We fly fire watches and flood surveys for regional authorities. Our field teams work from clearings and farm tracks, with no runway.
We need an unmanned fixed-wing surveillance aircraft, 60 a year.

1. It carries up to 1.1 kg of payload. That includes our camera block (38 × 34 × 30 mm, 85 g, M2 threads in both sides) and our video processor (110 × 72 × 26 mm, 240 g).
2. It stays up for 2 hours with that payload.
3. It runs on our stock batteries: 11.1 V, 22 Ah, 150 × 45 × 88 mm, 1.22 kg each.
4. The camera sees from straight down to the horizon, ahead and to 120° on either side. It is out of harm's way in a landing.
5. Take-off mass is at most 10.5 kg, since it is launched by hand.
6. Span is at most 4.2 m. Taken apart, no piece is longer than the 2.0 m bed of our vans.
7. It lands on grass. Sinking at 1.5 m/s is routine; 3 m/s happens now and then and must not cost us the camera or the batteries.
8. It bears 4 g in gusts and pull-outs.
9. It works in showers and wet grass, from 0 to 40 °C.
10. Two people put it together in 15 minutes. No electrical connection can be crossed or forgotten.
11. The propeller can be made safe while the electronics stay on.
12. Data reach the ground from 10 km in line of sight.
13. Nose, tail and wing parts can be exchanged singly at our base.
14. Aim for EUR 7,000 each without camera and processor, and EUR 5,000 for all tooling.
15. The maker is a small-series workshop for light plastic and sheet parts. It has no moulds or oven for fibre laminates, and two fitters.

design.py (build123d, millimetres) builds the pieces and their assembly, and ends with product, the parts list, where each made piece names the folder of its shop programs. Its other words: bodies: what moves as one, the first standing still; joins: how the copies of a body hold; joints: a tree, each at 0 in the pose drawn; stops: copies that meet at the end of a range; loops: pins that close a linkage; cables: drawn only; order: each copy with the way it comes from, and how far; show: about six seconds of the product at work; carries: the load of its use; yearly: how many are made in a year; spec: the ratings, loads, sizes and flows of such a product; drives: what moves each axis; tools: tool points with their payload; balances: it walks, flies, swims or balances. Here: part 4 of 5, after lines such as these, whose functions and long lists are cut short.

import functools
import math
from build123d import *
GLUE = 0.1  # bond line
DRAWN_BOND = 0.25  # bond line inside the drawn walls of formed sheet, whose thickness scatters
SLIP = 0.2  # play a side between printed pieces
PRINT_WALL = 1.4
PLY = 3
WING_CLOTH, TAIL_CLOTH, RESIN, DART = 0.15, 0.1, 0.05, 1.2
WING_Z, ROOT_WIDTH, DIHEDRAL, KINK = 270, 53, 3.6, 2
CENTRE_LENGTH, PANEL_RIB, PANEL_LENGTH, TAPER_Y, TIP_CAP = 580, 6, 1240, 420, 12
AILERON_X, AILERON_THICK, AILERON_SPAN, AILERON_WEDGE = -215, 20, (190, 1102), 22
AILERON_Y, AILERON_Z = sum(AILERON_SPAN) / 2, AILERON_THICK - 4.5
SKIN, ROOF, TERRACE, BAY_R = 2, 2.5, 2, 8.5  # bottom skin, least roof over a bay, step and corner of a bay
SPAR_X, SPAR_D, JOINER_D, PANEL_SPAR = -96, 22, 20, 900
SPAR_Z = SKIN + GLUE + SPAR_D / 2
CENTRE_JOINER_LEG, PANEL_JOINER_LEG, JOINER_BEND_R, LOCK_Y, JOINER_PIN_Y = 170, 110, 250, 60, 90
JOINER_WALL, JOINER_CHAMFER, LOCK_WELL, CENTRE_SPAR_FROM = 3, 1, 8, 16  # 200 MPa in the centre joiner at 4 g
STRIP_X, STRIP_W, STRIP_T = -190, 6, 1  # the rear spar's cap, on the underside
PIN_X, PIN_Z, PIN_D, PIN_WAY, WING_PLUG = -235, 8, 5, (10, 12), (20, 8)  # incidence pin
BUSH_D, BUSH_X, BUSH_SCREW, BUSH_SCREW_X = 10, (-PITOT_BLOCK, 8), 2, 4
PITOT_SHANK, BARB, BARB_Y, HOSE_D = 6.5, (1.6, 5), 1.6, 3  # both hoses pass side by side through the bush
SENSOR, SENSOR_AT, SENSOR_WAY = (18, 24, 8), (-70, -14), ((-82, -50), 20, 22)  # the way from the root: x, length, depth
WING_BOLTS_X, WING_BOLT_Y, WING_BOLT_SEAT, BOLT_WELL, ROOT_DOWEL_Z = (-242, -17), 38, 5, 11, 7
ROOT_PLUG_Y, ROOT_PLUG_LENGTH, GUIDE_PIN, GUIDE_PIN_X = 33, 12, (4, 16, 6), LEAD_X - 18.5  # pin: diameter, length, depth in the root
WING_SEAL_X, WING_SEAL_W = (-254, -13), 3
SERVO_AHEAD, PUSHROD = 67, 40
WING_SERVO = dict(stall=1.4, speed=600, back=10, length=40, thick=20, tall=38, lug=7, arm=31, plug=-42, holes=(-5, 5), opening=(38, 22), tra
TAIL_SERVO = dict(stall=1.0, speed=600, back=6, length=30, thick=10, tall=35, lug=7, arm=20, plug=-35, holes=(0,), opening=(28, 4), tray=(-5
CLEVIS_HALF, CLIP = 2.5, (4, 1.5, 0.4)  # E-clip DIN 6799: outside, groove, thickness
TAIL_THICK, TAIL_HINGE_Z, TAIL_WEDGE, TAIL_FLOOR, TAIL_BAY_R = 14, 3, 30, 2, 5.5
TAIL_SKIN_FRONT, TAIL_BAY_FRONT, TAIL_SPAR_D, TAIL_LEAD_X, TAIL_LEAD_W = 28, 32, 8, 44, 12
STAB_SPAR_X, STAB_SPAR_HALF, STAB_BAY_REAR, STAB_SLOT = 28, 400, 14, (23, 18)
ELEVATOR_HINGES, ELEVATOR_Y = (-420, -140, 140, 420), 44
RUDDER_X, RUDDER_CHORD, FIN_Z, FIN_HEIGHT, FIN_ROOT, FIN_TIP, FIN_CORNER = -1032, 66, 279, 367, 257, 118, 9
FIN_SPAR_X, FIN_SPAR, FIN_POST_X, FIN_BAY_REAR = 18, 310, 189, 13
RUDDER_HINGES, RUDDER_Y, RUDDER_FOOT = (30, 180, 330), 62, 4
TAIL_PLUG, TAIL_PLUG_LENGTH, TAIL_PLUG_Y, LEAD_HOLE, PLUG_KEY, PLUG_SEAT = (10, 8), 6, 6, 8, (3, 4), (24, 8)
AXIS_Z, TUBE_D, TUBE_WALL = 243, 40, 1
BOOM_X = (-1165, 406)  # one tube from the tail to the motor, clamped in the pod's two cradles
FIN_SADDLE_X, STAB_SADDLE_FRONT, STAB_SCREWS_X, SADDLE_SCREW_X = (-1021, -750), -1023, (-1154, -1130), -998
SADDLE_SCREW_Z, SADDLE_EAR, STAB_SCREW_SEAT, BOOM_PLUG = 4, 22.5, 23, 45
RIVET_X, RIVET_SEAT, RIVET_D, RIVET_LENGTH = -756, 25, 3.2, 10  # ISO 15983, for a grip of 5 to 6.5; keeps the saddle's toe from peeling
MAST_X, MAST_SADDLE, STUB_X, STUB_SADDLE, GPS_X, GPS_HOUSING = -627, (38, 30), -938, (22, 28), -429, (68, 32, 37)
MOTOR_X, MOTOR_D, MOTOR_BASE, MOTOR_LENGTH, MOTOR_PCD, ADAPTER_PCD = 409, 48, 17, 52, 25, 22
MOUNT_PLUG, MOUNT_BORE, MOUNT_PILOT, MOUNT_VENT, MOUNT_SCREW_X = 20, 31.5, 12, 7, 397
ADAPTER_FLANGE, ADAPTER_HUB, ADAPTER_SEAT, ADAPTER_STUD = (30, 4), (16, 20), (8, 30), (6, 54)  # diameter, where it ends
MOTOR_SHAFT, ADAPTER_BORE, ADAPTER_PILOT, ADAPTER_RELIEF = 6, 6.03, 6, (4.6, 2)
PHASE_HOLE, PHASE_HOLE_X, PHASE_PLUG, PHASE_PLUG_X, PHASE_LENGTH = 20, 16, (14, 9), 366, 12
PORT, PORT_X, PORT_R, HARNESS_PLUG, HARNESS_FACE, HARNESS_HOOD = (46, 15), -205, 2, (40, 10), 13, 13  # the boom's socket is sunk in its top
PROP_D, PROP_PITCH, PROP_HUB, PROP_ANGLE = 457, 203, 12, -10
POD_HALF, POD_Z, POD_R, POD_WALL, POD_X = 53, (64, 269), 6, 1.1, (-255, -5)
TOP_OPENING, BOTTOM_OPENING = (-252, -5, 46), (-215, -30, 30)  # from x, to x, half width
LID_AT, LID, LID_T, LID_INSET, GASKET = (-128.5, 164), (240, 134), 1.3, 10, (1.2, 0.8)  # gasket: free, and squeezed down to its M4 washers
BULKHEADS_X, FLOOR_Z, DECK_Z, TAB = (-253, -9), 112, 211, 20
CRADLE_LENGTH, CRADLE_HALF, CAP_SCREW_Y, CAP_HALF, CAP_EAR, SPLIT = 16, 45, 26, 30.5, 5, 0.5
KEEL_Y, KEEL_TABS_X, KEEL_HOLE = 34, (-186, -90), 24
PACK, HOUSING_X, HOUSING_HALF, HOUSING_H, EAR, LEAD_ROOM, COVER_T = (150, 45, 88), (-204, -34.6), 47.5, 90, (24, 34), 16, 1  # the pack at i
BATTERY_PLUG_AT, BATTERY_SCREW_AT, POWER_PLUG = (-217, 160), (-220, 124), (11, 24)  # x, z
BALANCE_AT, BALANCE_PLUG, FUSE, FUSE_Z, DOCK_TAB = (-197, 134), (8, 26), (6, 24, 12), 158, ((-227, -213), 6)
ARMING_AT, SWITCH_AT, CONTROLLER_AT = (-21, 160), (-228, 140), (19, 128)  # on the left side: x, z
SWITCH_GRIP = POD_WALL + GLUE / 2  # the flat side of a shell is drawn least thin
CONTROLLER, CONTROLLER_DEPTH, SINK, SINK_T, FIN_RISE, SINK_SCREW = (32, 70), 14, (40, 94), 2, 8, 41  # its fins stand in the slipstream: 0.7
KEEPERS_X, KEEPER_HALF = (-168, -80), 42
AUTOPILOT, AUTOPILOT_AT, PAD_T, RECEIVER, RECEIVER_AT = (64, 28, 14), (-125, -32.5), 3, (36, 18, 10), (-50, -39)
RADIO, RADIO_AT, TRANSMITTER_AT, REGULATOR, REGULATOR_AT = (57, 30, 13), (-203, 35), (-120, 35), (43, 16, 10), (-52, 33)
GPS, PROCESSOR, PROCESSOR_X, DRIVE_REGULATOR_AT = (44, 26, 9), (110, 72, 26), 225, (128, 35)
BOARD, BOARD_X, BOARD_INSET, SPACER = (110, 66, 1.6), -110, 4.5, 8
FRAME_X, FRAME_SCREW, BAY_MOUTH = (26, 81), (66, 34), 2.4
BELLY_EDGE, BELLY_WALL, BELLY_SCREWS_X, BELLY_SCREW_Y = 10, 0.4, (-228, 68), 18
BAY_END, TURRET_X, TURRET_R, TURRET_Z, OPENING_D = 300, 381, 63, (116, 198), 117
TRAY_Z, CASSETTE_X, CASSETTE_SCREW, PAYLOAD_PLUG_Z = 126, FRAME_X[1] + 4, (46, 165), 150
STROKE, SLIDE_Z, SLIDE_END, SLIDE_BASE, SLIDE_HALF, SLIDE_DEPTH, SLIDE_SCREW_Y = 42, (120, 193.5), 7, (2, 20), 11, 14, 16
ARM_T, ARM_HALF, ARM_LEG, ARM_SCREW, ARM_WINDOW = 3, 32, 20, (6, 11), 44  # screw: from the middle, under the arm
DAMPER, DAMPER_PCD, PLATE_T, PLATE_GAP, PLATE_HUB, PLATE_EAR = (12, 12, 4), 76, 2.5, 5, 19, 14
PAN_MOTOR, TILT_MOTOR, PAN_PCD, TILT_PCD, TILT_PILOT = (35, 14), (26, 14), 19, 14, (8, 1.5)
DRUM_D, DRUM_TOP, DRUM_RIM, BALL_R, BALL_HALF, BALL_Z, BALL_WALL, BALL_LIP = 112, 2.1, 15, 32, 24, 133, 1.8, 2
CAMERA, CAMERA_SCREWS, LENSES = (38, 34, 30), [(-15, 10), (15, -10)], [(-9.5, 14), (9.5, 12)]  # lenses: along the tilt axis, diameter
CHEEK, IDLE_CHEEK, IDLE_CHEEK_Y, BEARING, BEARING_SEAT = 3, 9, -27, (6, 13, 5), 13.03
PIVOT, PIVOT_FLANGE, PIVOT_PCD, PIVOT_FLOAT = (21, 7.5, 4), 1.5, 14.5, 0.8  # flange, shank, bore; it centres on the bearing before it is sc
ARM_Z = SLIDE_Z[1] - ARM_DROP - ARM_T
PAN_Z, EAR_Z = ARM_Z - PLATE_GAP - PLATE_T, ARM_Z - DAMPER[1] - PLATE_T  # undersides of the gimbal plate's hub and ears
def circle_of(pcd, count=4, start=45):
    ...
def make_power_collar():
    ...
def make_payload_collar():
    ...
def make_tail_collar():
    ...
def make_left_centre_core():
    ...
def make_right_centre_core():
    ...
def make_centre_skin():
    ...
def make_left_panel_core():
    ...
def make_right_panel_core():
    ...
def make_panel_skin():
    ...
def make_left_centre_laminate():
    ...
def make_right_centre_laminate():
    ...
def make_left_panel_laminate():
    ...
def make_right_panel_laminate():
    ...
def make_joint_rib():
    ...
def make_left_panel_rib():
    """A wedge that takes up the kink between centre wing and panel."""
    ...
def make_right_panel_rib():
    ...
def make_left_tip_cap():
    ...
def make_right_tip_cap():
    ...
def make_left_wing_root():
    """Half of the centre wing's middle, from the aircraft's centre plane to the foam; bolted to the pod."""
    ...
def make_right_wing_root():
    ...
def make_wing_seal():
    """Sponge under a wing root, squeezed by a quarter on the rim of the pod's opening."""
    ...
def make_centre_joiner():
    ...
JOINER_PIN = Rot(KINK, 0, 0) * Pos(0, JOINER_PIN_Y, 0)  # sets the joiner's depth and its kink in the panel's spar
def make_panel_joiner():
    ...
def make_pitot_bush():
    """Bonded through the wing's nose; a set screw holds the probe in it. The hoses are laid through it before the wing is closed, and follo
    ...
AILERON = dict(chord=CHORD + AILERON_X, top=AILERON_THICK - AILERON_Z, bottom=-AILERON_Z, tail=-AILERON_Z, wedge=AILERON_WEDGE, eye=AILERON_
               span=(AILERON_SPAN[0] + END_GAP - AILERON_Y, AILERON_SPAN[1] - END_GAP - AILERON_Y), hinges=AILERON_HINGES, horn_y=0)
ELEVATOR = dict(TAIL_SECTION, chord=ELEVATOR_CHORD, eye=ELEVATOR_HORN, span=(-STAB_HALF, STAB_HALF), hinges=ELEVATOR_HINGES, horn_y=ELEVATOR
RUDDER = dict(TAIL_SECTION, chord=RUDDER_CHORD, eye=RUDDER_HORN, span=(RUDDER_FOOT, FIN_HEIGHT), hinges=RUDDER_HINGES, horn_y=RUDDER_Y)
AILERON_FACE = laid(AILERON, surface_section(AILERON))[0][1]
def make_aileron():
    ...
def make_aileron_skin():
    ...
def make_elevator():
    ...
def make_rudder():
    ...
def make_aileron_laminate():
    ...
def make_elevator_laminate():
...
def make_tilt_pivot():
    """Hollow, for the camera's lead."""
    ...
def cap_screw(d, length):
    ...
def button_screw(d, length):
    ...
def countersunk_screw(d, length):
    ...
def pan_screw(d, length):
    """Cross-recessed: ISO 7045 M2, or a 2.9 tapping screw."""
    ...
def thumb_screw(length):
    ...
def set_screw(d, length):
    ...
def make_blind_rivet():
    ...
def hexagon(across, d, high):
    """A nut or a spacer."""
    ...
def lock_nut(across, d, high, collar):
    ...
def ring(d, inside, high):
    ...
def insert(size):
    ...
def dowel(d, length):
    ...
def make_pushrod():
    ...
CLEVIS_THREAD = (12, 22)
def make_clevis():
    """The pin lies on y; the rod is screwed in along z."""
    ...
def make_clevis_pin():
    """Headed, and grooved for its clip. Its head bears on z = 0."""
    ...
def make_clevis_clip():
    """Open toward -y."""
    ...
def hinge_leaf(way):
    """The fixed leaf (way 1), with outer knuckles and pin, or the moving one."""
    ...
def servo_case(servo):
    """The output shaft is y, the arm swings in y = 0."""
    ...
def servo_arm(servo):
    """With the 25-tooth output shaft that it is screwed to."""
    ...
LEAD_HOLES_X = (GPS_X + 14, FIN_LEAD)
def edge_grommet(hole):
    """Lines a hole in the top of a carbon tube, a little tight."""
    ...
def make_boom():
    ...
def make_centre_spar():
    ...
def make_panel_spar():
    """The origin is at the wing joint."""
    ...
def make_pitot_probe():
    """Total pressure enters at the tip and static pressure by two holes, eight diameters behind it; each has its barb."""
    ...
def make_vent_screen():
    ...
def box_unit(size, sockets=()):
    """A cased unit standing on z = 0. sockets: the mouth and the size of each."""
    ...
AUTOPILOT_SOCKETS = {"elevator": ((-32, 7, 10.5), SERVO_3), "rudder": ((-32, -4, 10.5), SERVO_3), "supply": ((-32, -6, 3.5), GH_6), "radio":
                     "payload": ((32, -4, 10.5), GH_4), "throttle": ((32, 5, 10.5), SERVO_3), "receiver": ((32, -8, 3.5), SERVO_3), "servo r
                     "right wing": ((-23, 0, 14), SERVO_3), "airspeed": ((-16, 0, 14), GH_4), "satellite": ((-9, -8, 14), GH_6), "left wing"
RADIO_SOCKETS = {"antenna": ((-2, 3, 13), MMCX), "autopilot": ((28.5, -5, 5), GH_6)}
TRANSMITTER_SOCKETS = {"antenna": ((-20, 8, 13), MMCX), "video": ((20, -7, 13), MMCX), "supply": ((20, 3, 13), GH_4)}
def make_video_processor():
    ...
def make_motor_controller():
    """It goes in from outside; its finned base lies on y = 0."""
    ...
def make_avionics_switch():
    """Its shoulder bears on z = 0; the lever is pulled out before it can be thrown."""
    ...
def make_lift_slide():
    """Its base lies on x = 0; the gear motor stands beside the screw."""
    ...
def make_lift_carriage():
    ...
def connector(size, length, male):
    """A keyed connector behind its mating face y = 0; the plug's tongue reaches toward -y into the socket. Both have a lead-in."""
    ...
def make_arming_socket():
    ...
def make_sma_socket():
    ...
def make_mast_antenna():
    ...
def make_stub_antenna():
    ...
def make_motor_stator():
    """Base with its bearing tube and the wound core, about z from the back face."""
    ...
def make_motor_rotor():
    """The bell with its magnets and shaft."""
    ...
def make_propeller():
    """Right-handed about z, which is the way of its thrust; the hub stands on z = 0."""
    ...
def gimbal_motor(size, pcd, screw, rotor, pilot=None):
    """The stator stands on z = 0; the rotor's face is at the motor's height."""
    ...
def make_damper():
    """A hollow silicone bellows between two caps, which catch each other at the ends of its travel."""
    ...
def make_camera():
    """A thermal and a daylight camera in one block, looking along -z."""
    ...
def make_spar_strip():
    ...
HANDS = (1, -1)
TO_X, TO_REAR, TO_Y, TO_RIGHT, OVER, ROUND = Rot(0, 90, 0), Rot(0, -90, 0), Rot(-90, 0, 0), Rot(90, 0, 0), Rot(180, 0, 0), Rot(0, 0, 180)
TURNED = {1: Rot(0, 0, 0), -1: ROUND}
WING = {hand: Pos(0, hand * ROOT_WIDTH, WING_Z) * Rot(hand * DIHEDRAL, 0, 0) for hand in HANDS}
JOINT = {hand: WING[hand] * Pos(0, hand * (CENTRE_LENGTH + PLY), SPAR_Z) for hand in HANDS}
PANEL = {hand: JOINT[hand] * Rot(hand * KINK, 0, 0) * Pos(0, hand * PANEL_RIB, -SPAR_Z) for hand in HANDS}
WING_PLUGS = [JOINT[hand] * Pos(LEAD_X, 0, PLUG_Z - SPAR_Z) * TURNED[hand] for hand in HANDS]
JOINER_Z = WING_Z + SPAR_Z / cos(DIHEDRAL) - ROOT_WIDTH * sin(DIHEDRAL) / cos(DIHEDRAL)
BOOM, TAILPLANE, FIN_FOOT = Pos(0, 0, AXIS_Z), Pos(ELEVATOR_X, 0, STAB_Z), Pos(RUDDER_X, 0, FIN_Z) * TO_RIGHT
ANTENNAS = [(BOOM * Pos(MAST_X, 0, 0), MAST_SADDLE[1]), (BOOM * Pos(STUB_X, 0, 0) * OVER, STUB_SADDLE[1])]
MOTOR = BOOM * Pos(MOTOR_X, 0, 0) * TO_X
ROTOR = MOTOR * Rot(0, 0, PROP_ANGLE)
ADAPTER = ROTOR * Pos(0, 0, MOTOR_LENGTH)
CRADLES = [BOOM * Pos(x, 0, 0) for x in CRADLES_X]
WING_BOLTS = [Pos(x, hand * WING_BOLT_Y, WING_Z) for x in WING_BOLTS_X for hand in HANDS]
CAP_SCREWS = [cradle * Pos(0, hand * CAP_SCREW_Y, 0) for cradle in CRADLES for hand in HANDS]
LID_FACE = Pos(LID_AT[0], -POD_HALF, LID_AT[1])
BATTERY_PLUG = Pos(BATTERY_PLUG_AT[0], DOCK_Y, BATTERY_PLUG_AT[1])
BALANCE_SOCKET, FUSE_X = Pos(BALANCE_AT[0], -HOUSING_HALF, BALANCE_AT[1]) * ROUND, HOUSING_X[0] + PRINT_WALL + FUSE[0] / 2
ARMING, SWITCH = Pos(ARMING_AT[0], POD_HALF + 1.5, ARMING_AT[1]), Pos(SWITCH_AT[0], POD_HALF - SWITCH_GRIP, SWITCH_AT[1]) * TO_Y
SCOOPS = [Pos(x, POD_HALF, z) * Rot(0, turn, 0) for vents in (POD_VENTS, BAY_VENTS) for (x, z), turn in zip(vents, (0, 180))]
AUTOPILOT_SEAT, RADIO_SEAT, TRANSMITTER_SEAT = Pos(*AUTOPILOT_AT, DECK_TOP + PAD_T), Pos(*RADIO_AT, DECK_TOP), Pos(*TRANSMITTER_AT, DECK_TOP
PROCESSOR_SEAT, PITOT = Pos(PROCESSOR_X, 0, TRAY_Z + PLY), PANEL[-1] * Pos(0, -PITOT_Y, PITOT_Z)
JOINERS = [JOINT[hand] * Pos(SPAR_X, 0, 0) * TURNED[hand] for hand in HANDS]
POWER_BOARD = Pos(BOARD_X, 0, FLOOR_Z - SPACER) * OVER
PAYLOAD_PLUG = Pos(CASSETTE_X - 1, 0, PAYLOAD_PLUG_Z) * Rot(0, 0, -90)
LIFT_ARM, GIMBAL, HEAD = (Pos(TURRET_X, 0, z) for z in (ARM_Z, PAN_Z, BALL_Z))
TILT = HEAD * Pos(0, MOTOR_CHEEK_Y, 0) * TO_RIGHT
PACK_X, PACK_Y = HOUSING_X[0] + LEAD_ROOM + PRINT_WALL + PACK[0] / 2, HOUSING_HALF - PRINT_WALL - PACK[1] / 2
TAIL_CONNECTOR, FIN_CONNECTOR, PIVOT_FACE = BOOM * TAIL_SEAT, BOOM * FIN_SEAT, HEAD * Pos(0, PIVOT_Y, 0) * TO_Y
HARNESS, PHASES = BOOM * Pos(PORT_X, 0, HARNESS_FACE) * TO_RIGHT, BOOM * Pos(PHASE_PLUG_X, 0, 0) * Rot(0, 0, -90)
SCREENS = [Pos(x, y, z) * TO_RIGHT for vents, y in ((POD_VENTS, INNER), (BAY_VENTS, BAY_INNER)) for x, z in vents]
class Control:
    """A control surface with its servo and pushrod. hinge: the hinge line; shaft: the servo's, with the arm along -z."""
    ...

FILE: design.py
CONTROLS = [*(Control(f"{side} aileron", AILERON, WING_SERVO, PANEL[hand] * Pos(AILERON_X, hand * AILERON_Y, AILERON_Z),
                      PANEL[hand] * Pos(AILERON_X + SERVO_AHEAD, hand * AILERON_Y, SKIN + WING_SERVO["thick"] / 2), hand) for side, hand in zip(("left", "right"), HANDS)),
            Control("elevator", ELEVATOR, TAIL_SERVO, TAILPLANE * Pos(0, 0, TAIL_HINGE_Z), TAILPLANE * Pos(SERVO_AHEAD, ELEVATOR_Y, 0) * OVER),
            Control("rudder", RUDDER, TAIL_SERVO, FIN_FOOT * Pos(0, 0, TAIL_HINGE_Z), FIN_FOOT * Pos(SERVO_AHEAD, RUDDER_Y, 0))]
AILERONS, TAILS = CONTROLS[:2], CONTROLS[2:]


if __name__ == "__main__":
    centre_skin, panel_skin, joint_rib, panel_joiner, centre_spar = make_centre_skin(), make_panel_skin(), make_joint_rib(), make_panel_joiner(), make_centre_spar()
    aileron, aileron_horn, tail_servo_tray, clevis, pushrod = make_aileron(), make_aileron_horn(), make_tail_servo_tray(), make_clevis(), make_pushrod()
    fixed_leaf, moving_leaf, fin_post, sma_socket, damper = hinge_leaf(1), hinge_leaf(-1), make_fin_post(), make_sma_socket(), make_damper()
    bulkhead, battery_guide, tube_cradle, tube_cap, belly_plug = make_bulkhead(), make_battery_guide(), make_tube_cradle(), make_tube_cap(), make_belly_plug()
    signal_socket, signal_plug, tail_socket, tail_plug = connector(WING_PLUG, 10, False), connector(WING_PLUG, 10, True), connector(TAIL_PLUG, 10, False), connector(TAIL_PLUG, TAIL_PLUG_LENGTH, True)
    keel, battery_keeper, belly_plank, air_scoop, tail_collar = make_keel(), make_battery_keeper(), make_belly_plank(), make_air_scoop(), make_tail_collar()
    tray_block, boom_grommet, aileron_skin, panel_spar, aileron_laminate = make_tray_block(), edge_grommet(LEAD_HOLE), make_aileron_skin(), make_panel_spar(), make_aileron_laminate()
    payload_collar, vent_screen, wing_seal, clevis_pin, clevis_clip = make_payload_collar(), make_vent_screen(), make_wing_seal(), make_clevis_pin(), make_clevis_clip()
    root_plug = connector(WING_PLUG, ROOT_PLUG_LENGTH, True)
    assembly = Compound(children=[
        Pos() * make_left_pod_shell(),  # Left pod shell-1
        Pos() * make_right_pod_shell(),  # Right pod shell-1
        Pos() * make_stern_strip(),  # Stern strip-1
        Pos() * make_back_strip(),  # Back strip-1
        Pos() * make_hump_strip(),  # Hump strip-1
        *[place * air_scoop for place in SCOOPS],  # Air scoop
        *[place * vent_screen for place in SCREENS],  # Vent screen
        *[Pos(x, 0, 0) * bulkhead for x in BULKHEADS_X],  # Bulkhead
        Pos(0, 0, FLOOR_Z) * make_battery_floor(),  # Battery floor-1
        Pos(0, 0, DECK_Z) * make_avionics_deck(),  # Avionics deck-1
        *[Pos(0, y, 0) * keel for y in (KEEL_Y, -KEEL_Y - PLY)],  # Keel
        *[Pos(x, 0, DECK_Z) * battery_keeper for x in KEEPERS_X],  # Battery keeper

        *[Pos(x, 0, FLOOR_TOP) * battery_guide for x in GUIDES_X],  # Battery guide
        *[place * tube_cradle for place in CRADLES],  # Tube cradle
        *[place * tube_cap for place in CRADLES],  # Tube cap
        *[place * Pos(0, 0, -SPLIT) * insert(3) for place in CAP_SCREWS],  # Cap insert
        *[place * Pos(0, 0, SPLIT + CAP_EAR) * cap_screw(3, 10) for place in CAP_SCREWS],  # Cap screw
        *[place * Pos(0, 0, TUBE_D / 2 - 4) * dowel(3, 10) for place in CRADLES],  # Tube pin
        *[place * insert(5) for place in WING_BOLTS],  # Wing insert
        Pos() * make_wing_dock(),  # Wing dock-1
        *[place * Pos(0, -SLIP, 0) * payload_collar for place in ROOT_SEATS],  # Root collar
        *[place * signal_socket for place in ROOT_SEATS],  # Root socket
        Pos() * make_hatch_frame(),  # Hatch frame-1
        *[Pos(x, -INNER, z) * TO_RIGHT * insert(4) for x, z in lid_screws()],  # Lid insert
        LID_FACE * make_lid_gasket(),  # Lid gasket-1
        *[Pos(x, -POD_HALF, z) * TO_RIGHT * ring(9, 4.3, GASKET[1]) for x, z in lid_screws()],  # Lid washer
        LID_FACE * Pos(0, -GASKET[1], 0) * make_battery_lid(),  # Battery lid-1
        *[Pos(x, -POD_HALF - GASKET[1] - LID_T, z) * TO_RIGHT * button_screw(4, 8) for x, z in lid_screws()],  # Lid screw
        Pos() * make_nose_frame(),  # Nose frame-1
        *[nose_screw(hand) * Pos(0, 0, -BAY_MOUTH - SLIP) * insert(3) for hand in HANDS],  # Nose insert
        Pos(BELLY_SCREWS_X[0], 0, 0) * make_belly_nut_block(),  # Belly nut block-1
        *[belly_screw(x, hand) * Pos(0, 0, depth) * OVER * insert(4) for x, depth in zip(BELLY_SCREWS_X, (POD_WALL + 2 * DRAWN_BOND, BAY_MOUTH + SLIP)) for hand in HANDS],  # Belly insert

        Pos() * make_battery_dock(),  # Battery dock-1
        Pos(BATTERY_SCREW_AT[0], DOCK_Y, BATTERY_SCREW_AT[1]) * TO_RIGHT * insert(4),  # Dock insert-1
        DOCK_SEAT * make_power_collar(),  # Power collar-1
        BATTERY_PLUG * connector(POWER_PLUG, 16, False),  # Battery socket-1
        BATTERY_PLUG * connector(POWER_PLUG, 14, True),  # Battery plug-1
        Pos() * make_battery_housing(),  # Battery housing-1
        BALANCE_SOCKET * connector(BALANCE_PLUG, 10, False),  # Balance socket-1
        Pos(FUSE_X, 0, FUSE_Z) * box_unit(FUSE),  # Battery fuse-1
        *[Pos(PACK_X, hand * PACK_Y, FLOOR_TOP + PRINT_WALL) * box_unit(PACK) for hand in HANDS],  # Battery
        Pos(PACK_X, PACK_Y - PACK[1] / 2, FLOOR_TOP + PRINT_WALL + PACK[2] / 2) * make_battery_pad(),  # Battery pad-1
        Pos(0, 0, FLOOR_TOP + HOUSING_H) * make_housing_cover(),  # Housing cover-1
        *[Pos(x, y, FLOOR_TOP + HOUSING_H + COVER_T) * pan_screw(2.9, 9.5) for x, y in COVER_SCREWS],  # Cover screw
        Pos(BATTERY_SCREW_AT[0], -HOUSING_HALF, BATTERY_SCREW_AT[1]) * TO_RIGHT * cap_screw(4, 40),  # Battery screw-1
        ARMING * make_arming_socket(),  # Arming socket-1
        ARMING * connector(POWER_PLUG, 12, True),  # Arming plug-1
        SWITCH * make_avionics_switch(),  # Avionics switch-1
        SWITCH * Pos(0, 0, SWITCH_GRIP) * hexagon(10, 6, 3),  # Switch nut-1
        POWER_BOARD * make_power_board(),  # Power board-1
        *[Pos(BOARD_X + x, y, FLOOR_Z - SPACER) * hexagon(5.5, 3, SPACER) for x, y in BOARD_HOLES],  # Board spacer
        *[Pos(BOARD_X + x, y, FLOOR_TOP) * countersunk_screw(3, 6) for x, y in BOARD_HOLES],  # Spacer screw
        *[POWER_BOARD * Pos(x, y, BOARD[2]) * button_screw(3, 5) for x, y in BOARD_HOLES],  # Board screw
        Pos(*AUTOPILOT_AT, DECK_TOP) * make_autopilot_pad(),  # Autopilot pad-1
        AUTOPILOT_SEAT * box_unit(AUTOPILOT, AUTOPILOT_SOCKETS.values()),  # Autopilot-1
        RADIO_SEAT * box_unit(RADIO, RADIO_SOCKETS.values()),  # Data radio-1
        TRANSMITTER_SEAT * box_unit(RADIO, TRANSMITTER_SOCKETS.values()),  # Video transmitter-1
        Pos(*RECEIVER_AT, DECK_TOP) * box_unit(RECEIVER),  # Pilot receiver-1
        Pos(*REGULATOR_AT, DECK_TOP) * box_unit(REGULATOR),  # Servo regulator-1
        Pos(CONTROLLER_AT[0], POD_HALF, CONTROLLER_AT[1]) * make_motor_controller(),  # Motor controller-1
        *[Pos(x, INNER, z) * TO_Y * insert(3) for x, z in sink_screws()],  # Controller insert
        *[Pos(x, POD_HALF + SINK_T, z) * TO_Y * button_screw(3, 8) for x, z in sink_screws()],  # Controller screw

        BOOM * Pos(PHASE_HOLE_X, 0, 0) * edge_grommet(PHASE_HOLE),  # Phase grommet-1
        PHASES * connector(PHASE_PLUG, PHASE_LENGTH, False),  # Phase socket-1
        PHASES * connector(PHASE_PLUG, PHASE_LENGTH, True),  # Phase plug-1
        PHASES * make_phase_collar(),  # Phase collar-1
        MOTOR * make_motor_mount(),  # Motor mount-1
        *[BOOM * Pos(MOUNT_SCREW_X, hand * TUBE_D / 2, 0) * Rot(-hand * 90, 0, 0) * button_screw(3, 5) for hand in HANDS],  # Mount screw
        *[MOTOR * Pos(x, y, BOOM_X[1] - MOTOR_X) * ring(MOUNT_VENT + 0.4, 4, MOTOR_X - BOOM_X[1]) for x, y in circle_of(MOTOR_PCD - 1, start=0)],  # Grommet
        MOTOR * make_motor_stator(),  # Motor stator-1
        ROTOR * make_motor_rotor(),  # Motor rotor-1
        *[MOTOR * Pos(x, y, BOOM_X[1] - MOTOR_X) * OVER * cap_screw(3, 6) for x, y in circle_of(MOTOR_PCD)],  # Motor screw
        ADAPTER * make_propeller_adapter(),  # Propeller adapter-1
        *[ADAPTER * Pos(x, y, ADAPTER_FLANGE[1]) * cap_screw(3, 8) for x, y in circle_of(ADAPTER_PCD)],  # Adapter screw
        ADAPTER * Pos(0, 0, ADAPTER_HUB[1]) * make_propeller(),  # Propeller-1
        ADAPTER * Pos(0, 0, ADAPTER_HUB[1] + PROP_HUB) * ring(12, 6.4, 1.6),  # Propeller washer-1
        ADAPTER * Pos(0, 0, ADAPTER_HUB[1] + PROP_HUB + 1.6) * lock_nut(10, 6, 5.2, 1.8),  # Propeller nut-1

        BOOM * make_boom(),  # Boom-1
        BOOM * make_boom_plug(),  # Boom plug-1
        *[BOOM * Pos(x, 0, 0) * boom_grommet for x in LEAD_HOLES_X],  # Boom grommet
        BOOM * Pos(PORT_X, 0, 0) * make_harness_port(),  # Harness port-1
        HARNESS * connector(HARNESS_PLUG, 10, False),  # Harness socket-1
        HARNESS * connector(HARNESS_PLUG, HARNESS_HOOD, True),  # Harness plug-1
        *[place * tail_collar for place in (TAIL_CONNECTOR, FIN_CONNECTOR)],  # Tail collar
        *[place * tail_socket for place in (TAIL_CONNECTOR, FIN_CONNECTOR)],  # Tail socket
        *[place * tail_plug for place in (TAIL_CONNECTOR, FIN_CONNECTOR)],  # Tail plug
        *[BOOM * Pos(x, 0, TUBE_D / 2 - TUBE_WALL - 0.3) * insert(4) for x in STAB_SCREWS_X],  # Tail insert
        BOOM * Pos(GPS_X, 0, 0) * make_receiver_housing(),  # Receiver housing-1
        BOOM * Pos(GPS_X, 0, GPS_HOUSING[2] - PRINT_WALL - GPS[2]) * box_unit(GPS),  # Satellite receiver-1
        ANTENNAS[0][0] * make_mast_saddle(),  # Mast saddle-1
        ANTENNAS[1][0] * make_stub_saddle(),  # Stub saddle-1
        *[place * Pos(0, 0, top - 4.5) * sma_socket for place, top in ANTENNAS],  # Antenna socket
        ANTENNAS[0][0] * Pos(0, 0, MAST_SADDLE[1]) * make_mast_antenna(),  # Mast antenna-1
        ANTENNAS[1][0] * Pos(0, 0, STUB_SADDLE[1]) * make_stub_antenna(),  # Stub antenna-1
        BOOM * make_fin_saddle(),  # Fin saddle-1
        BOOM * Pos(SADDLE_SCREW_X, -SADDLE_EAR, SADDLE_SCREW_Z) * TO_RIGHT * cap_screw(3, 50),  # Saddle screw-1
        BOOM * Pos(SADDLE_SCREW_X, SADDLE_EAR, SADDLE_SCREW_Z) * TO_Y * lock_nut(5.5, 3, 2.4, 1.6),  # Saddle nut-1
        BOOM * Pos(RIVET_X, 0, RIVET_SEAT) * make_blind_rivet(),  # Saddle rivet-1
        FIN_FOOT * make_fin_core(),  # Fin core-1
        FIN_FOOT * make_plug_seat(),  # Plug seat-1
        FIN_FOOT * Pos(0, 0, -TAIL_THICK / 2) * make_fin_skin(),  # Fin skin-1
        FIN_FOOT * make_fin_laminate(),  # Fin laminate-1
        FIN_FOOT * Pos(FIN_SPAR_X, 0, 0) * TO_Y * ring(TAIL_SPAR_D, TAIL_SPAR_D - 1, FIN_SPAR),  # Fin spar-1
        *[Pos(x, 0, FIN_Z) * fin_post for x in POSTS_X],  # Fin post
        *[BOOM * Pos(x, 0, -TUBE_D / 2) * OVER * thumb_screw(12) for x in POSTS_X],  # Fin screw
        BOOM * make_tailplane_saddle(),  # Tailplane saddle-1
        TAILPLANE * make_tailplane_core(),  # Tailplane core-1
        TAILPLANE * Pos(0, 0, TAIL_THICK / 2 - SKIN) * make_tailplane_skin(),  # Tailplane skin-1
        TAILPLANE * make_tailplane_laminate(),  # Tailplane laminate-1
        TAILPLANE * Pos(STAB_SPAR_X, -STAB_SPAR_HALF, 0) * TO_Y * ring(TAIL_SPAR_D, TAIL_SPAR_D - 1, 2 * STAB_SPAR_HALF),  # Tailplane spar-1
        *[BOOM * Pos(x, 0, STAB_SCREW_SEAT) * thumb_screw(12) for x in STAB_SCREWS_X],  # Tailplane screw

        Pos(0, 0, WING_Z) * make_left_wing_root(),  # Left wing root-1
        Pos(0, 0, WING_Z) * make_right_wing_root(),  # Right wing root-1
        Pos(WING_BOLTS_X[0], -3, WING_Z + ROOT_DOWEL_Z) * TO_Y * dowel(3, 6),  # Root dowel-1
        *[place * root_plug for place in ROOT_SEATS],  # Root plug
        *[Pos(GUIDE_PIN_X, hand * ROOT_PLUG_Y, WING_Z + GUIDE_PIN[2]) * OVER * dowel(*GUIDE_PIN[:2]) for hand in HANDS],  # Guide pin
        *[Pos(0, hand * (TOP_OPENING[2] + WING_SEAL_W / 2), WING_Z) * wing_seal for hand in HANDS],  # Wing seal
        Pos(SPAR_X, 0, JOINER_Z) * Rot(-DIHEDRAL, 0, 0) * make_centre_joiner(),  # Centre joiner-1
        WING[1] * make_left_centre_core(),  # Left centre core-1
        WING[-1] * make_right_centre_core(),  # Right centre core-1
        *[place * centre_skin for place in (WING[1], WING[-1] * Pos(0, 0, SKIN) * OVER)],  # Centre skin
        WING[1] * make_left_centre_laminate(),  # Left centre laminate-1
        WING[-1] * make_right_centre_laminate(),  # Right centre laminate-1
        *[WING[hand] * Pos(SPAR_X, 0, SPAR_Z) * TURNED[hand] * centre_spar for hand in HANDS],  # Centre spar
        *[JOINT[hand] * Pos(0, min(0, -hand * PLY), -SPAR_Z) * joint_rib for hand in HANDS],  # Joint rib
        *[place * signal_socket for place in WING_PLUGS],  # Wing socket
        *[place * Pos(0, 0, WING_BOLT_SEAT) * ring(10, 5.3, 1) for place in WING_BOLTS],  # Wing washer
        *[place * Pos(0, 0, WING_BOLT_SEAT + 1) * cap_screw(5, 12) for place in WING_BOLTS],  # Wing bolt
        PANEL[1] * make_left_panel_core(),  # Left panel core-1
        PANEL[-1] * make_right_panel_core(),  # Right panel core-1
        *[place * panel_skin for place in (PANEL[1], PANEL[-1] * Pos(0, 0, SKIN) * OVER)],  # Panel skin
        PANEL[1] * make_left_panel_laminate(),  # Left panel laminate-1
        PANEL[-1] * make_right_panel_laminate(),  # Right panel laminate-1
        *[place * Rot(KINK, 0, 0) * panel_spar for place in JOINERS],  # Panel spar
        *[PANEL[hand] * Pos(STRIP_X, 0, -RESIN - WING_CLOTH) * TURNED[hand] * make_spar_strip() for hand in HANDS],  # Spar strip
        PANEL[1] * make_left_panel_rib(),  # Left panel rib-1
        PANEL[-1] * make_right_panel_rib(),  # Right panel rib-1
        *[place * panel_joiner for place in JOINERS],  # Panel joiner
        *[place * JOINER_PIN * Pos(0, 0, -SPAR_D / 2) * dowel(3, 6) for place in JOINERS],  # Joiner pin
        *[JOINT[hand] * Pos(PIN_X, -hand * 7, PIN_Z - SPAR_Z) * Rot(-hand * 90, 0, 0) * dowel(PIN_D, 12) for hand in HANDS],  # Incidence pin
        *[place * signal_plug for place in WING_PLUGS],  # Wing plug
        *[place * Pos(0, -LOCK_Y, -SPAR_D / 2) * OVER * button_screw(3, 5) for place in JOINERS],  # Lock screw
        PANEL[1] * Pos(0, PANEL_LENGTH, 0) * make_left_tip_cap(),  # Left tip cap-1
        PANEL[-1] * Pos(0, -PANEL_LENGTH, 0) * make_right_tip_cap(),  # Right tip cap-1
        PITOT * make_pitot_bush(),  # Pitot bush-1
        PITOT * make_pitot_probe(),  # Pitot probe-1
        PITOT * Pos(BUSH_SCREW_X, 0, -PITOT_SHANK / 2 - 3) * OVER * set_screw(BUSH_SCREW, 3),  # Pitot screw-1
        PANEL[-1] * Pos(*SENSOR_AT, SKIN) * box_unit(SENSOR),  # Airspeed sensor-1

        *[control.hinge * control.slope * aileron for control in AILERONS],  # Aileron
        TAILS[0].hinge * TAILS[0].slope * make_elevator(),  # Elevator-1
        TAILS[1].hinge * TAILS[1].slope * make_rudder(),  # Rudder-1
        *[control.hinge * control.slope * aileron_laminate for control in AILERONS],  # Aileron laminate
        *[control.hinge * control.slope * Pos(0, 0, AILERON_FACE - SKIN) * aileron_skin for control in AILERONS],  # Aileron skin
        TAILS[0].hinge * TAILS[0].slope * make_elevator_laminate(),  # Elevator laminate-1
        TAILS[1].hinge * TAILS[1].slope * make_rudder_laminate(),  # Rudder laminate-1
        *[control.horn * aileron_horn for control in AILERONS],  # Aileron horn
        TAILS[0].horn * make_elevator_horn(),  # Elevator horn-1
        TAILS[1].horn * make_rudder_horn(),  # Rudder horn-1
        *[place * fixed_leaf for control in CONTROLS for place in control.leaves],  # Fixed leaf
        *[place * control.slope * moving_leaf for control in CONTROLS for place in control.leaves],  # Moving leaf
        AILERONS[0].tray * make_left_servo_tray(),  # Left servo tray-1
        AILERONS[1].tray * make_right_servo_tray(),  # Right servo tray-1
        *[control.tray * tail_servo_tray for control in TAILS],  # Tail servo tray
        *[place * tray_block for control in CONTROLS for place in control.blocks],  # Tray block
        *[place * OVER * insert(3) for control in CONTROLS for place in control.blocks],  # Block insert
        *[place * Pos(0, 0, -SKIN) * OVER * countersunk_screw(3, 6) for control in CONTROLS for place in control.blocks],  # Block screw
        *[control.case * servo_case(WING_SERVO) for control in AILERONS],  # Wing servo
        *[control.arm * servo_arm(WING_SERVO) for control in AILERONS],  # Wing servo arm
        *[control.case * servo_case(TAIL_SERVO) for control in TAILS],  # Tail servo
        *[control.arm * servo_arm(TAIL_SERVO) for control in TAILS],  # Tail servo arm
        *[place * pan_screw(2.9, 9.5) for control in CONTROLS for place in control.screws],  # Servo screw
        *[control.connector * tail_plug for control in CONTROLS],  # Servo plug
        *[control.connector * tail_socket for control in CONTROLS],  # Servo socket
        *[control.rod * pushrod for control in CONTROLS],  # Pushrod
        *[place * clevis for control in CONTROLS for place in control.clevises],  # Clevis
        *[place * Pos(0, -CLEVIS_HALF, 0) * TO_Y * clevis_pin for control in CONTROLS for place in control.clevises],  # Clevis pin
        *[place * Pos(0, CLEVIS_HALF + GLUE, 0) * TO_Y * clevis_clip for control in CONTROLS for place in control.clevises],  # Clevis clip

        Pos() * make_belly_shell(),  # Belly shell-1
        *[place * belly_plank for place in (under_pod(1), under_pod(-1) * Pos(0, 0, -PLY) * OVER)],  # Belly plank
        Pos() * make_belly_pad(),  # Belly pad-1
        *[belly_screw(x, hand) * Pos(0, 0, -plug_depth(x)) * belly_plug for x in BELLY_SCREWS_X for hand in HANDS],  # Belly plug
        *[place * Pos(0, 0, -PLY) * OVER * cap_screw(4, 12) for place in belly_screws()],  # Belly screw

        Pos() * make_payload_bay(),  # Payload bay-1
        Pos() * make_turret_housing(),  # Turret housing-1
        *[place * Pos(0, 0, LUG_FACE) * insert(3) for place in turret_screws()],  # Turret insert
        *[place * button_screw(3, 6) for place in turret_screws()],  # Turret screw
        *[nose_screw(hand) * button_screw(3, 6) for hand in HANDS],  # Nose screw
        Pos(CASSETTE_X, 0, 0) * make_payload_bulkhead(),  # Payload bulkhead-1
        Pos(0, 0, TRAY_Z) * make_payload_tray(),  # Payload tray-1
        *[Pos(CASSETTE_X, hand * CASSETTE_SCREW[0], CASSETTE_SCREW[1]) * TO_REAR * pan_screw(2.9, 9.5) for hand in HANDS],  # Tray screw
        PROCESSOR_SEAT * make_video_processor(),  # Video processor-1
        *[Pos(x, y, TRAY_Z) * OVER * button_screw(3, 8) for x, y in processor_screws()],  # Processor screw
        Pos(*DRIVE_REGULATOR_AT, TRAY_Z + PLY) * box_unit(REGULATOR),  # Drive regulator-1
        PAYLOAD_SEAT * payload_collar,  # Payload collar-1
        PAYLOAD_PLUG * signal_socket,  # Payload socket-1
        PAYLOAD_PLUG * signal_plug,  # Payload plug-1
        *[Pos(BAY_END, y, z) * TO_X * insert(3) for y, z in SLIDE_SCREWS],  # Slide insert
        Pos(BAY_END, 0, 0) * make_lift_slide(),  # Lift slide-1
        Pos(BAY_END, 0, 0) * make_lift_carriage(),  # Lift carriage-1
        *[Pos(BAY_END + SLIDE_BASE[0], y, z) * TO_X * button_screw(3, 6) for y, z in SLIDE_SCREWS],  # Slide screw
        LIFT_ARM * make_lift_arm(),  # Lift arm-1
        *[LIFT_ARM * Pos(ARM_BACK + ARM_T, hand * ARM_SCREW[0], -ARM_SCREW[1]) * TO_X * button_screw(3, 8) for hand in HANDS],  # Arm screw
        GIMBAL * make_gimbal_plate(),  # Gimbal plate-1
        *[LIFT_ARM * Pos(x, y, 0) * OVER * damper for x, y in circle_of(DAMPER_PCD)],  # Damper
        *[Pos(TURRET_X + x, y, EAR_Z) * OVER * button_screw(3, 6) for x, y in circle_of(DAMPER_PCD)],  # Damper screw
        GIMBAL * OVER * gimbal_motor(PAN_MOTOR, PAN_PCD, 3, False),  # Pan stator-1
        GIMBAL * OVER * gimbal_motor(PAN_MOTOR, PAN_PCD, 3, True),  # Pan rotor-1
        *[GIMBAL * Pos(x, y, PLATE_T) * button_screw(3, 6) for x, y in circle_of(PAN_PCD)],  # Pan stator screw
        HEAD * make_pan_yoke(),  # Pan yoke-1
        *[HEAD * Pos(x, y, DRUM_Z - DRUM_TOP) * OVER * button_screw(3, 5) for x, y in circle_of(PAN_PCD)],  # Pan rotor screw
        TILT * gimbal_motor(TILT_MOTOR, TILT_PCD, 2, False),  # Tilt stator-1
        TILT * gimbal_motor(TILT_MOTOR, TILT_PCD, 2, True, TILT_PILOT),  # Tilt rotor-1
        *[TILT * Pos(x, y, -CHEEK) * OVER * pan_screw(2, 6) for x, y in circle_of(TILT_PCD)],  # Tilt stator screw
        *[TILT * Pos(x, y, TILT_MOTOR[1] + BALL_WALL) * pan_screw(2, 5) for x, y in circle_of(TILT_PCD)],  # Tilt rotor screw
        HEAD * make_motor_side_head(),  # Motor side head-1
        HEAD * make_bearing_side_head(),  # Bearing side head-1
        HEAD * make_camera(),  # Camera-1
        *[HEAD * Pos(x, hand * BALL_HALF, z) * Rot(-hand * 90, 0, 0) * pan_screw(2, 10) for hand in HANDS for x, z in CAMERA_SCREWS],  # Camera screw
        HEAD * Pos(0, BEARING_Y, 0) * TO_Y * ring(8.2, BEARING[0], BEARING[2]),  # Inner ring-1
        HEAD * Pos(0, BEARING_Y, 0) * TO_Y * ring(BEARING[1], 8.4, BEARING[2]),  # Outer ring-1
        PIVOT_FACE * make_tilt_pivot(),  # Tilt pivot-1

        *[PIVOT_FACE * Pos(x, y, -PIVOT_FLANGE) * OVER * pan_screw(2.9, 9.5) for x, y in PIVOT_SCREWS],  # Pivot screw
        PIVOT_FACE * Pos(0, 0, -2) * ring(PIVOT[2] + 0.2, 3, 20),  # Pivot sleeve-1
    ])


# ---- Pieces

def made(material, finish, *names, **more):
    return {name: {"folder": name.lower().replace(" ", "_"), "material": material, "finish": finish, **more} for name in names}


def standard(size, *names, **more):
    return {name: {"bought": size, **more} for name in names}


def unit(what, material, finish, grams, threads=()):
    return {"bought": what, "material": material, "finish": finish, "grams": grams, **({"threads": list(threads)} if threads else {})}


def thread(d, start, end, male=False, pitch=None):
    return {"male": male, "d": d, "pitch": pitch or {2: 0.4, 3: 0.5, 4: 0.7, 6: 1, 6.35: 0.706}[d], "from": list(start), "to": list(end)}


def tapped(d, points, zs):
    return [thread(d, (x, y, zs[0]), (x, y, zs[1])) for x, y in points]


def carbon(what, grams):
    return unit(what, "carbon fibre", "#141518 plastic", grams)


WHITE, BLACK, TAN, DARK = "#eeeeec paint", "#17181b plastic", "#d9ab88 plastic", "blackened steel"
WING_SERVO_NAME, TAIL_SERVO_NAME = (f"digital servo 6.6 V {size}, metal gears and potentiometer" for size in ("1.4 N m 40 x 20 x 38", "1.0 N m 30 x 10 x 35"))
MOTOR_NAME, HINGE_NAME = "brushless outrunner motor 48 x 52, 300 rpm/V, 24 V 1000 W, with Hall index", "pinned nylon hinge 14 x 21"
PAN_NAME, TILT_NAME = "gimbal motor 35 x 14, 12 V, with encoder, driver and slip ring", "gimbal motor 26 x 14, 12 V, with encoder and driver"
LIFT_NAME = "lead screw slide, 42 mm stroke, with 12 V gear motor and end switches"
PIECES = {
    **made("ASA", WHITE, "Left pod shell", "Right pod shell", "Left wing root", "Right wing root", "Payload bay", "Air scoop"),
    **made("ASA", WHITE, "Turret housing", inside="black paint"),
    **made("ASA", "#eeeeec plastic", "Left panel rib", "Right panel rib", "Nose frame", "Left servo tray", "Right servo tray", "Tail servo tray", "Tray block", "Stern strip", "Back strip", "Hump strip", "Plug seat"),
    **made("ASA", "#b3141f plastic", "Left tip cap", "Right tip cap"),
    **made("fabric", TAN, "Belly shell"),
    **made("foam", TAN, "Belly pad", "Belly plug"),
    **made("ASA", BLACK, "Battery lid", "Hatch frame", "Battery dock", "Battery housing", "Tube cradle", "Tube cap", "Belly nut block", "Boom plug", "Receiver housing",
           "Mast saddle", "Stub saddle", "Fin saddle", "Tailplane saddle", "Pan yoke", "Motor side head", "Bearing side head", "Wing dock", "Harness port", "Gimbal plate"),
    **made("ABS", BLACK, "Housing cover"),
    **made("foam", "#eeeeec plastic", "Left centre core", "Right centre core", "Centre skin", "Left panel core", "Right panel core", "Panel skin", "Aileron", "Aileron skin",
           "Tailplane core", "Tailplane skin", "Elevator", "Fin core", "Fin skin", "Rudder"),
    **made("fabric", WHITE, "Left centre laminate", "Right centre laminate", "Left panel laminate", "Right panel laminate", "Aileron laminate",
           "Tailplane laminate", "Elevator laminate", "Fin laminate", "Rudder laminate"),
    **made("rubber EPDM", "black rubber", "Power collar", "Payload collar", "Tail collar"),
    **made("rubber EPDM", "black rubber", "Root collar", folder="payload_collar"),
    **made("foam", "black rubber", "Lid gasket", "Autopilot pad", "Battery pad", "Wing seal", "Phase collar"),
    **made("plywood", "plywood", "Bulkhead", "Battery floor", "Avionics deck", "Battery guide", "Battery keeper", "Keel", "Joint rib", "Belly plank", "Payload bulkhead", "Payload tray"),
    **made("phenolic laminate", BLACK, "Aileron horn", "Elevator horn", "Rudder horn"),
    # The joiners are hard-anodised, which keeps the carbon spars from corroding them.
    **made("aluminium 6061-T6", "anodised aluminium", "Centre joiner"),
    **made("aluminium 6061-T6", "anodised aluminium", "Panel joiner", threads=[thread(3, (0, -LOCK_Y, -JOINER_D / 2), (0, -LOCK_Y, JOINER_WALL - JOINER_D / 2))]),
    **made("aluminium 7075-T6", "aluminium", "Propeller adapter", threads=[thread(6, (0, 0, ADAPTER_STUD[1]), (0, 0, ADAPTER_SEAT[1] + ADAPTER_RELIEF[1]), True)]),
    **made("aluminium 6061-T6", "aluminium", "Fin post", "Tilt pivot"),
    **made("aluminium 6061-T6", "black anodised aluminium", "Motor mount"),
    **made("aluminium 6061-T6", "aluminium", "Pitot bush", threads=[thread(BUSH_SCREW, (BUSH_SCREW_X, 0, -BUSH_D / 2), (BUSH_SCREW_X, 0, -PITOT_SHANK / 2))]),
    **made("aluminium 5052-H32", "aluminium", "Lift arm", threads=tapped(3, circle_of(DAMPER_PCD), (0, ARM_T))),
    **made("FR4", "green", "Power board"),
    # The carbon tubes are stock sizes, which their supplier cuts and drills to drawing.
    "Boom": carbon("carbon tube 40 x 38 x 1571, drilled", 297),
    "Centre spar": carbon("carbon tube 22 x 20 x 619, drilled, bore eased to 20.1", 60),
    "Panel spar": carbon("carbon tube 22 x 20 x 905, drilled, bore eased to 20.1", 88),
    "Spar strip": carbon("carbon strip 6 x 1 x 1240", 12),
    "Tailplane spar": carbon("carbon tube 8 x 7 x 800", 15),
    "Fin spar": carbon("carbon tube 8 x 7 x 310", 6),
    "Propeller": unit("carbon propeller 18 x 8 in, right-handed", "carbon fibre", "#16222e plastic", 58),
    "Motor stator": unit(MOTOR_NAME, "aluminium", "#c9972b paint", 175, tapped(3, circle_of(MOTOR_PCD), (0, 4))),
    "Motor rotor": unit(MOTOR_NAME, "steel", "black paint", 115, tapped(3, circle_of(ADAPTER_PCD), (MOTOR_LENGTH, MOTOR_LENGTH - 5))),
    "Motor controller": unit("brushless motor controller 26 V 60 A on a finned heat sink, with brake and propeller parking", "aluminium", "black anodised aluminium", 95),
    "Battery": unit("lithium-polymer battery 3S 11.1 V 22 Ah with protection board and thermistor", "lithium polymer", "#8d949c plastic", 1220),
    "Battery socket": unit("power socket 2-pole 60 A, keyed", "PA6", "yellow plastic", 6),
    "Battery plug": unit("power plug 2-pole 60 A, keyed", "PA6", "yellow plastic", 6),
    "Balance socket": unit("balance and thermistor socket 10-pole, keyed", "PA6", "white plastic", 2),
    "Battery fuse": unit("fuse holder with 80 A bolt-in fuse", "PA6", BLACK, 10),
    "Avionics switch": unit("locking toggle switch 28 V 10 A, M6 bush", "PA6", "stainless steel", 8, [thread(6, (0, 0, 7), (0, 0, 0), True, 0.75)]),
    "Arming socket": unit("panel socket 2-pole 60 A, keyed", "PA6", BLACK, 9),
    "Arming plug": unit("arming plug, anti-spark, with 60 A fuse link: motor switch", "PA6", "red plastic", 8),
    "Autopilot": unit("autopilot 5 V 2.5 W with gyros, accelerometers, barometer, servo outputs and a back-up supply from its servo rail", "ABS", BLACK, 38),
    "Servo regulator": unit("switching regulator, 26 V in, 6.5 V 10 A out", "aluminium", BLACK, 22),
    "Drive regulator": unit("switching regulator, 26 V in, 12 V 5 A out", "aluminium", BLACK, 22),
    "Data radio": unit("data radio 900 MHz 5 V 4 W", "aluminium", "aluminium", 26),
    "Video transmitter": unit("video transmitter 5.8 GHz 12 V 5 W", "aluminium", "aluminium", 30),
    "Pilot receiver": unit("safety pilot's receiver 2.4 GHz 5 V 0.3 W with two wire antennas", "ABS", BLACK, 8),
    "Satellite receiver": unit("satellite receiver with compass 5 V 0.3 W", "ABS", BLACK, 18),
    "Airspeed sensor": unit("differential pressure sensor 5 V 0.02 W", "ABS", BLACK, 4),
    "Pitot probe": unit("pitot-static probe 4 x 304 with a 6.5 shank and two hose barbs", "stainless steel", "stainless steel", 15),
    "Antenna socket": unit("SMA bulkhead socket", "brass", "brass", 3, [thread(6.35, (0, 0, 11), (0, 0, 2), True)]),
    "Mast antenna": unit("whip antenna 900 MHz, SMA", "rubber", "black rubber", 12, [thread(6.35, (0, 0, 0), (0, 0, 7))]),
    "Stub antenna": unit("whip antenna 5.8 GHz, SMA", "rubber", "black rubber", 7, [thread(6.35, (0, 0, 0), (0, 0, 7))]),
    **{name: unit("signal socket 8-pole 5 A, keyed", "PA6", "green plastic", 2) for name in ("Wing socket", "Payload socket", "Root socket")},
    **{name: unit("signal plug 8-pole 5 A, keyed", "PA6", "green plastic", 2) for name in ("Wing plug", "Payload plug")},
    "Root plug": unit("signal plug 8-pole 5 A, keyed, with side entry", "PA6", "green plastic", 2),
    "Harness socket": unit("combination socket, 15 poles 5 A and two coaxial, keyed, with crimped contacts", "PA6", "green plastic", 6),
    "Harness plug": unit("combination plug, 15 poles 5 A and two coaxial, keyed, with side entry", "PA6", "green plastic", 7),
    "Phase socket": unit("motor socket, 3 poles 60 A and 3 signal poles, keyed", "PA6", "yellow plastic", 4),
    "Phase plug": unit("motor plug, 3 poles 60 A and 3 signal poles, keyed, latching", "PA6", "yellow plastic", 4),
    "Servo socket": unit("servo socket 3-pole 5 A, keyed, latching", "PA6", "green plastic", 1),
    "Tail socket": unit("servo socket 3-pole 5 A, keyed", "PA6", "green plastic", 1),
    **{name: unit("servo plug 3-pole 5 A, keyed", "PA6", "green plastic", 1) for name in ("Tail plug", "Servo plug")},
    "Wing servo": unit(WING_SERVO_NAME, "PA6-GF30", BLACK, 56),
    "Wing servo arm": unit(WING_SERVO_NAME, "aluminium", "black paint", 6),
    "Tail servo": unit(TAIL_SERVO_NAME, "aluminium", BLACK, 25),
    "Tail servo arm": unit(TAIL_SERVO_NAME, "aluminium", "black paint", 3),
    "Fixed leaf": unit(HINGE_NAME, "PA6", "white plastic", 0.2),
    "Moving leaf": unit(HINGE_NAME, "PA6", "white plastic", 0.2),
    "Clevis": unit("clevis M3, aluminium", "aluminium", "black paint", 1, [thread(3, (0, 0, CLEVIS_THREAD[1]), (0, 0, CLEVIS_THREAD[0]))]),
    "Clevis pin": unit("clevis pin 2 x 6.7, headed and grooved", "stainless steel", "stainless steel", 0.2),
    "Video processor": unit("video processor and gimbal controller 12 V 8 W", "aluminium", "black paint", 240, tapped(3, [(x - PROCESSOR_X, y) for x, y in processor_screws()], (0, 6))),
    "Camera": unit("daylight and thermal camera block 12 V 3 W", "aluminium", "black paint", 85,
                   [thread(2, (x, hand * CAMERA[1] / 2, z), (x, hand * (CAMERA[1] / 2 - 4.5), z)) for hand in HANDS for x, z in CAMERA_SCREWS]),
    "Lift slide": unit(LIFT_NAME, "aluminium", "black paint", 48),
    "Lift carriage": unit(LIFT_NAME, "aluminium", "black paint", 10,
                          [thread(3, (SLIDE_DEPTH, hand * ARM_SCREW[0], ARM_Z - ARM_SCREW[1]), (SLIDE_DEPTH - 5.7, hand * ARM_SCREW[0], ARM_Z - ARM_SCREW[1])) for hand in HANDS]),
    "Pan stator": unit(PAN_NAME, "aluminium", "black paint", 30, tapped(3, circle_of(PAN_PCD), (0, 4.5))),
    "Pan rotor": unit(PAN_NAME, "aluminium", "black paint", 20, tapped(3, circle_of(PAN_PCD), (PAN_MOTOR[1], PAN_MOTOR[1] - 3.5))),
    "Tilt stator": unit(TILT_NAME, "aluminium", "black paint", 17, tapped(2, circle_of(TILT_PCD), (0, 4.5))),
    "Tilt rotor": unit(TILT_NAME, "aluminium", "black paint", 11, tapped(2, circle_of(TILT_PCD), (TILT_MOTOR[1], TILT_MOTOR[1] - 3.5))),
    "Damper": unit("silicone bellows isolator 12 x 12, 1.1 N/mm, captive at 3 mm each way, M3 stud and M3 socket", "steel", "black rubber", 1.6, [thread(3, (0, 0, 0), (0, 0, -DAMPER[2]), True), *tapped(3, [(0, 0)], (DAMPER[1], DAMPER[1] - 4.5))]),
    "Grommet": unit("cable bush for a 7 mm hole", "silicone", "black rubber", 0.1),
    "Phase grommet": unit("edge grommet for a 20 mm hole", "silicone", "black rubber", 0.3),
    "Boom grommet": unit("edge grommet for an 8 mm hole", "silicone", "black rubber", 0.1),
    "Vent screen": unit("water-repellent vent mesh, disc 28, self-adhesive", "PA6", BLACK, 0.1),
    "Saddle rivet": unit("blind rivet 3.2 x 10", "stainless steel", "stainless steel", 0.6),
    "Pivot sleeve": unit("cable sleeve 4.2 x 3 x 20", "silicone", "black rubber", 0.1),
    "Board spacer": unit("hexagon spacer M3 x 8, tapped through", "aluminium", "aluminium", 0.4, tapped(3, [(0, 0)], (0, SPACER))),
    **{name: unit("thumb screw M4 x 12, knurled, nylon patch", "aluminium", "red paint", 3, [thread(4, (0, 0, 0), (0, 0, -12), True)]) for name in ("Fin screw", "Tailplane screw")},
    **standard("INSERT M3x4", "Cap insert", "Nose insert", "Block insert", "Controller insert", "Slide insert", "Turret insert"),
    **standard("INSERT M4x6", "Lid insert", "Belly insert", "Dock insert", "Tail insert"),
    **standard("INSERT M5x7", "Wing insert"),
    **standard("ISO4762 M3x6, thread lock", "Motor screw"),
    **standard("ISO4762 M3x8, thread lock", "Adapter screw", finish="stainless steel"),
    **standard("ISO4762 M3x10, nylon patch", "Cap screw"),
    **standard("ISO4762 M3x50", "Saddle screw", finish="stainless steel"),
    **standard("ISO4762 M4x12, nylon patch", "Belly screw"),
    **standard("ISO4762 M4x40, nylon patch", "Battery screw"),
    **standard("ISO4762 M5x12, nylon patch", "Wing bolt"),
    **standard("ISO7380 M3x5, thread lock", "Board screw"),
    **standard("ISO7380 M3x5, nylon patch", "Mount screw", "Lock screw", finish="stainless steel"),
    **standard("ISO7380 M3x5, nylon patch", "Pan rotor screw"),
    **standard("ISO7380 M3x6, nylon patch", "Nose screw", "Damper screw", "Slide screw", "Pan stator screw"),
    **standard("ISO7380 M3x6, nylon patch", "Turret screw", finish="stainless steel"),
    **standard("ISO7380 M3x8, nylon patch", "Processor screw", "Controller screw", "Arm screw"),
    **standard("ISO7380 M4x8, nylon patch", "Lid screw", finish="stainless steel"),
    **standard("ISO10642 M3x6, nylon patch", "Spacer screw", "Block screw"),
    **standard("ISO7045 M2x5, nylon patch", "Tilt rotor screw"),
    **standard("ISO7045 M2x6, nylon patch", "Tilt stator screw"),
    **standard("ISO7045 M2x10, nylon patch", "Camera screw"),
    **standard("TAPPING 2.9x9.5", "Cover screw", "Servo screw", "Tray screw", "Pivot screw"),
    **standard("ISO4026 M2x3, thread lock", "Pitot screw", finish="stainless steel"),
    **standard("ISO4035 M6x0.75", "Switch nut"),
    **standard("ISO10511 M3", "Saddle nut", finish="stainless steel"),
    **standard("ISO7040 M6", "Propeller nut"),
    **standard("ISO7089 M4", "Lid washer", finish="stainless steel"),
    **standard("ISO7089 M5", "Wing washer"),
    **standard("ISO7089 M6", "Propeller washer"),
    **standard("DIN6799 1.5", "Clevis clip", finish="stainless steel"),
    **standard("ISO2338 3x6", "Joiner pin", "Root dowel", finish="stainless steel"),
    **standard("ISO2338 3x10", "Tube pin"),
    **standard("ISO2338 4x16", "Guide pin", finish="stainless steel"),
    **standard("ISO2338 5x12", "Incidence pin"),
    **standard("ROD M3x40, thread lock", "Pushrod", finish=DARK),
    **standard("BEARING 686", "Inner ring", "Outer ring"),
}


# ---- What holds to what, and the order of work

def copies(name, count, first=1):
    return [f"{name}-{first + k}" for k in range(count)]


def named(*names):
    return [name if name[-1].isdigit() or name[0] == "@" else f"{name}-1" for name in names]


def joined(how, base, *others):
    return [[*named(other, base), how] for other in others]


def put(names, way=None, travel=30):
    return {"put": named(*([names] if isinstance(names, str) else names)), **({"from": list(way), "travel": travel} if way else {})}


def group(name, *steps):
    return {"group": name, "steps": list(steps)}


FRONT, REAR, LEFT, RIGHT, ABOVE, BELOW = (1, 0, 0), (-1, 0, 0), (0, 1, 0), (0, -1, 0), (0, 0, 1), (0, 0, -1)
SIDES = [(1, "Left", 1), (2, "Right", -1)]  # copy, name, hand
FIRST_LEAF = FIRST_SCREW = 1
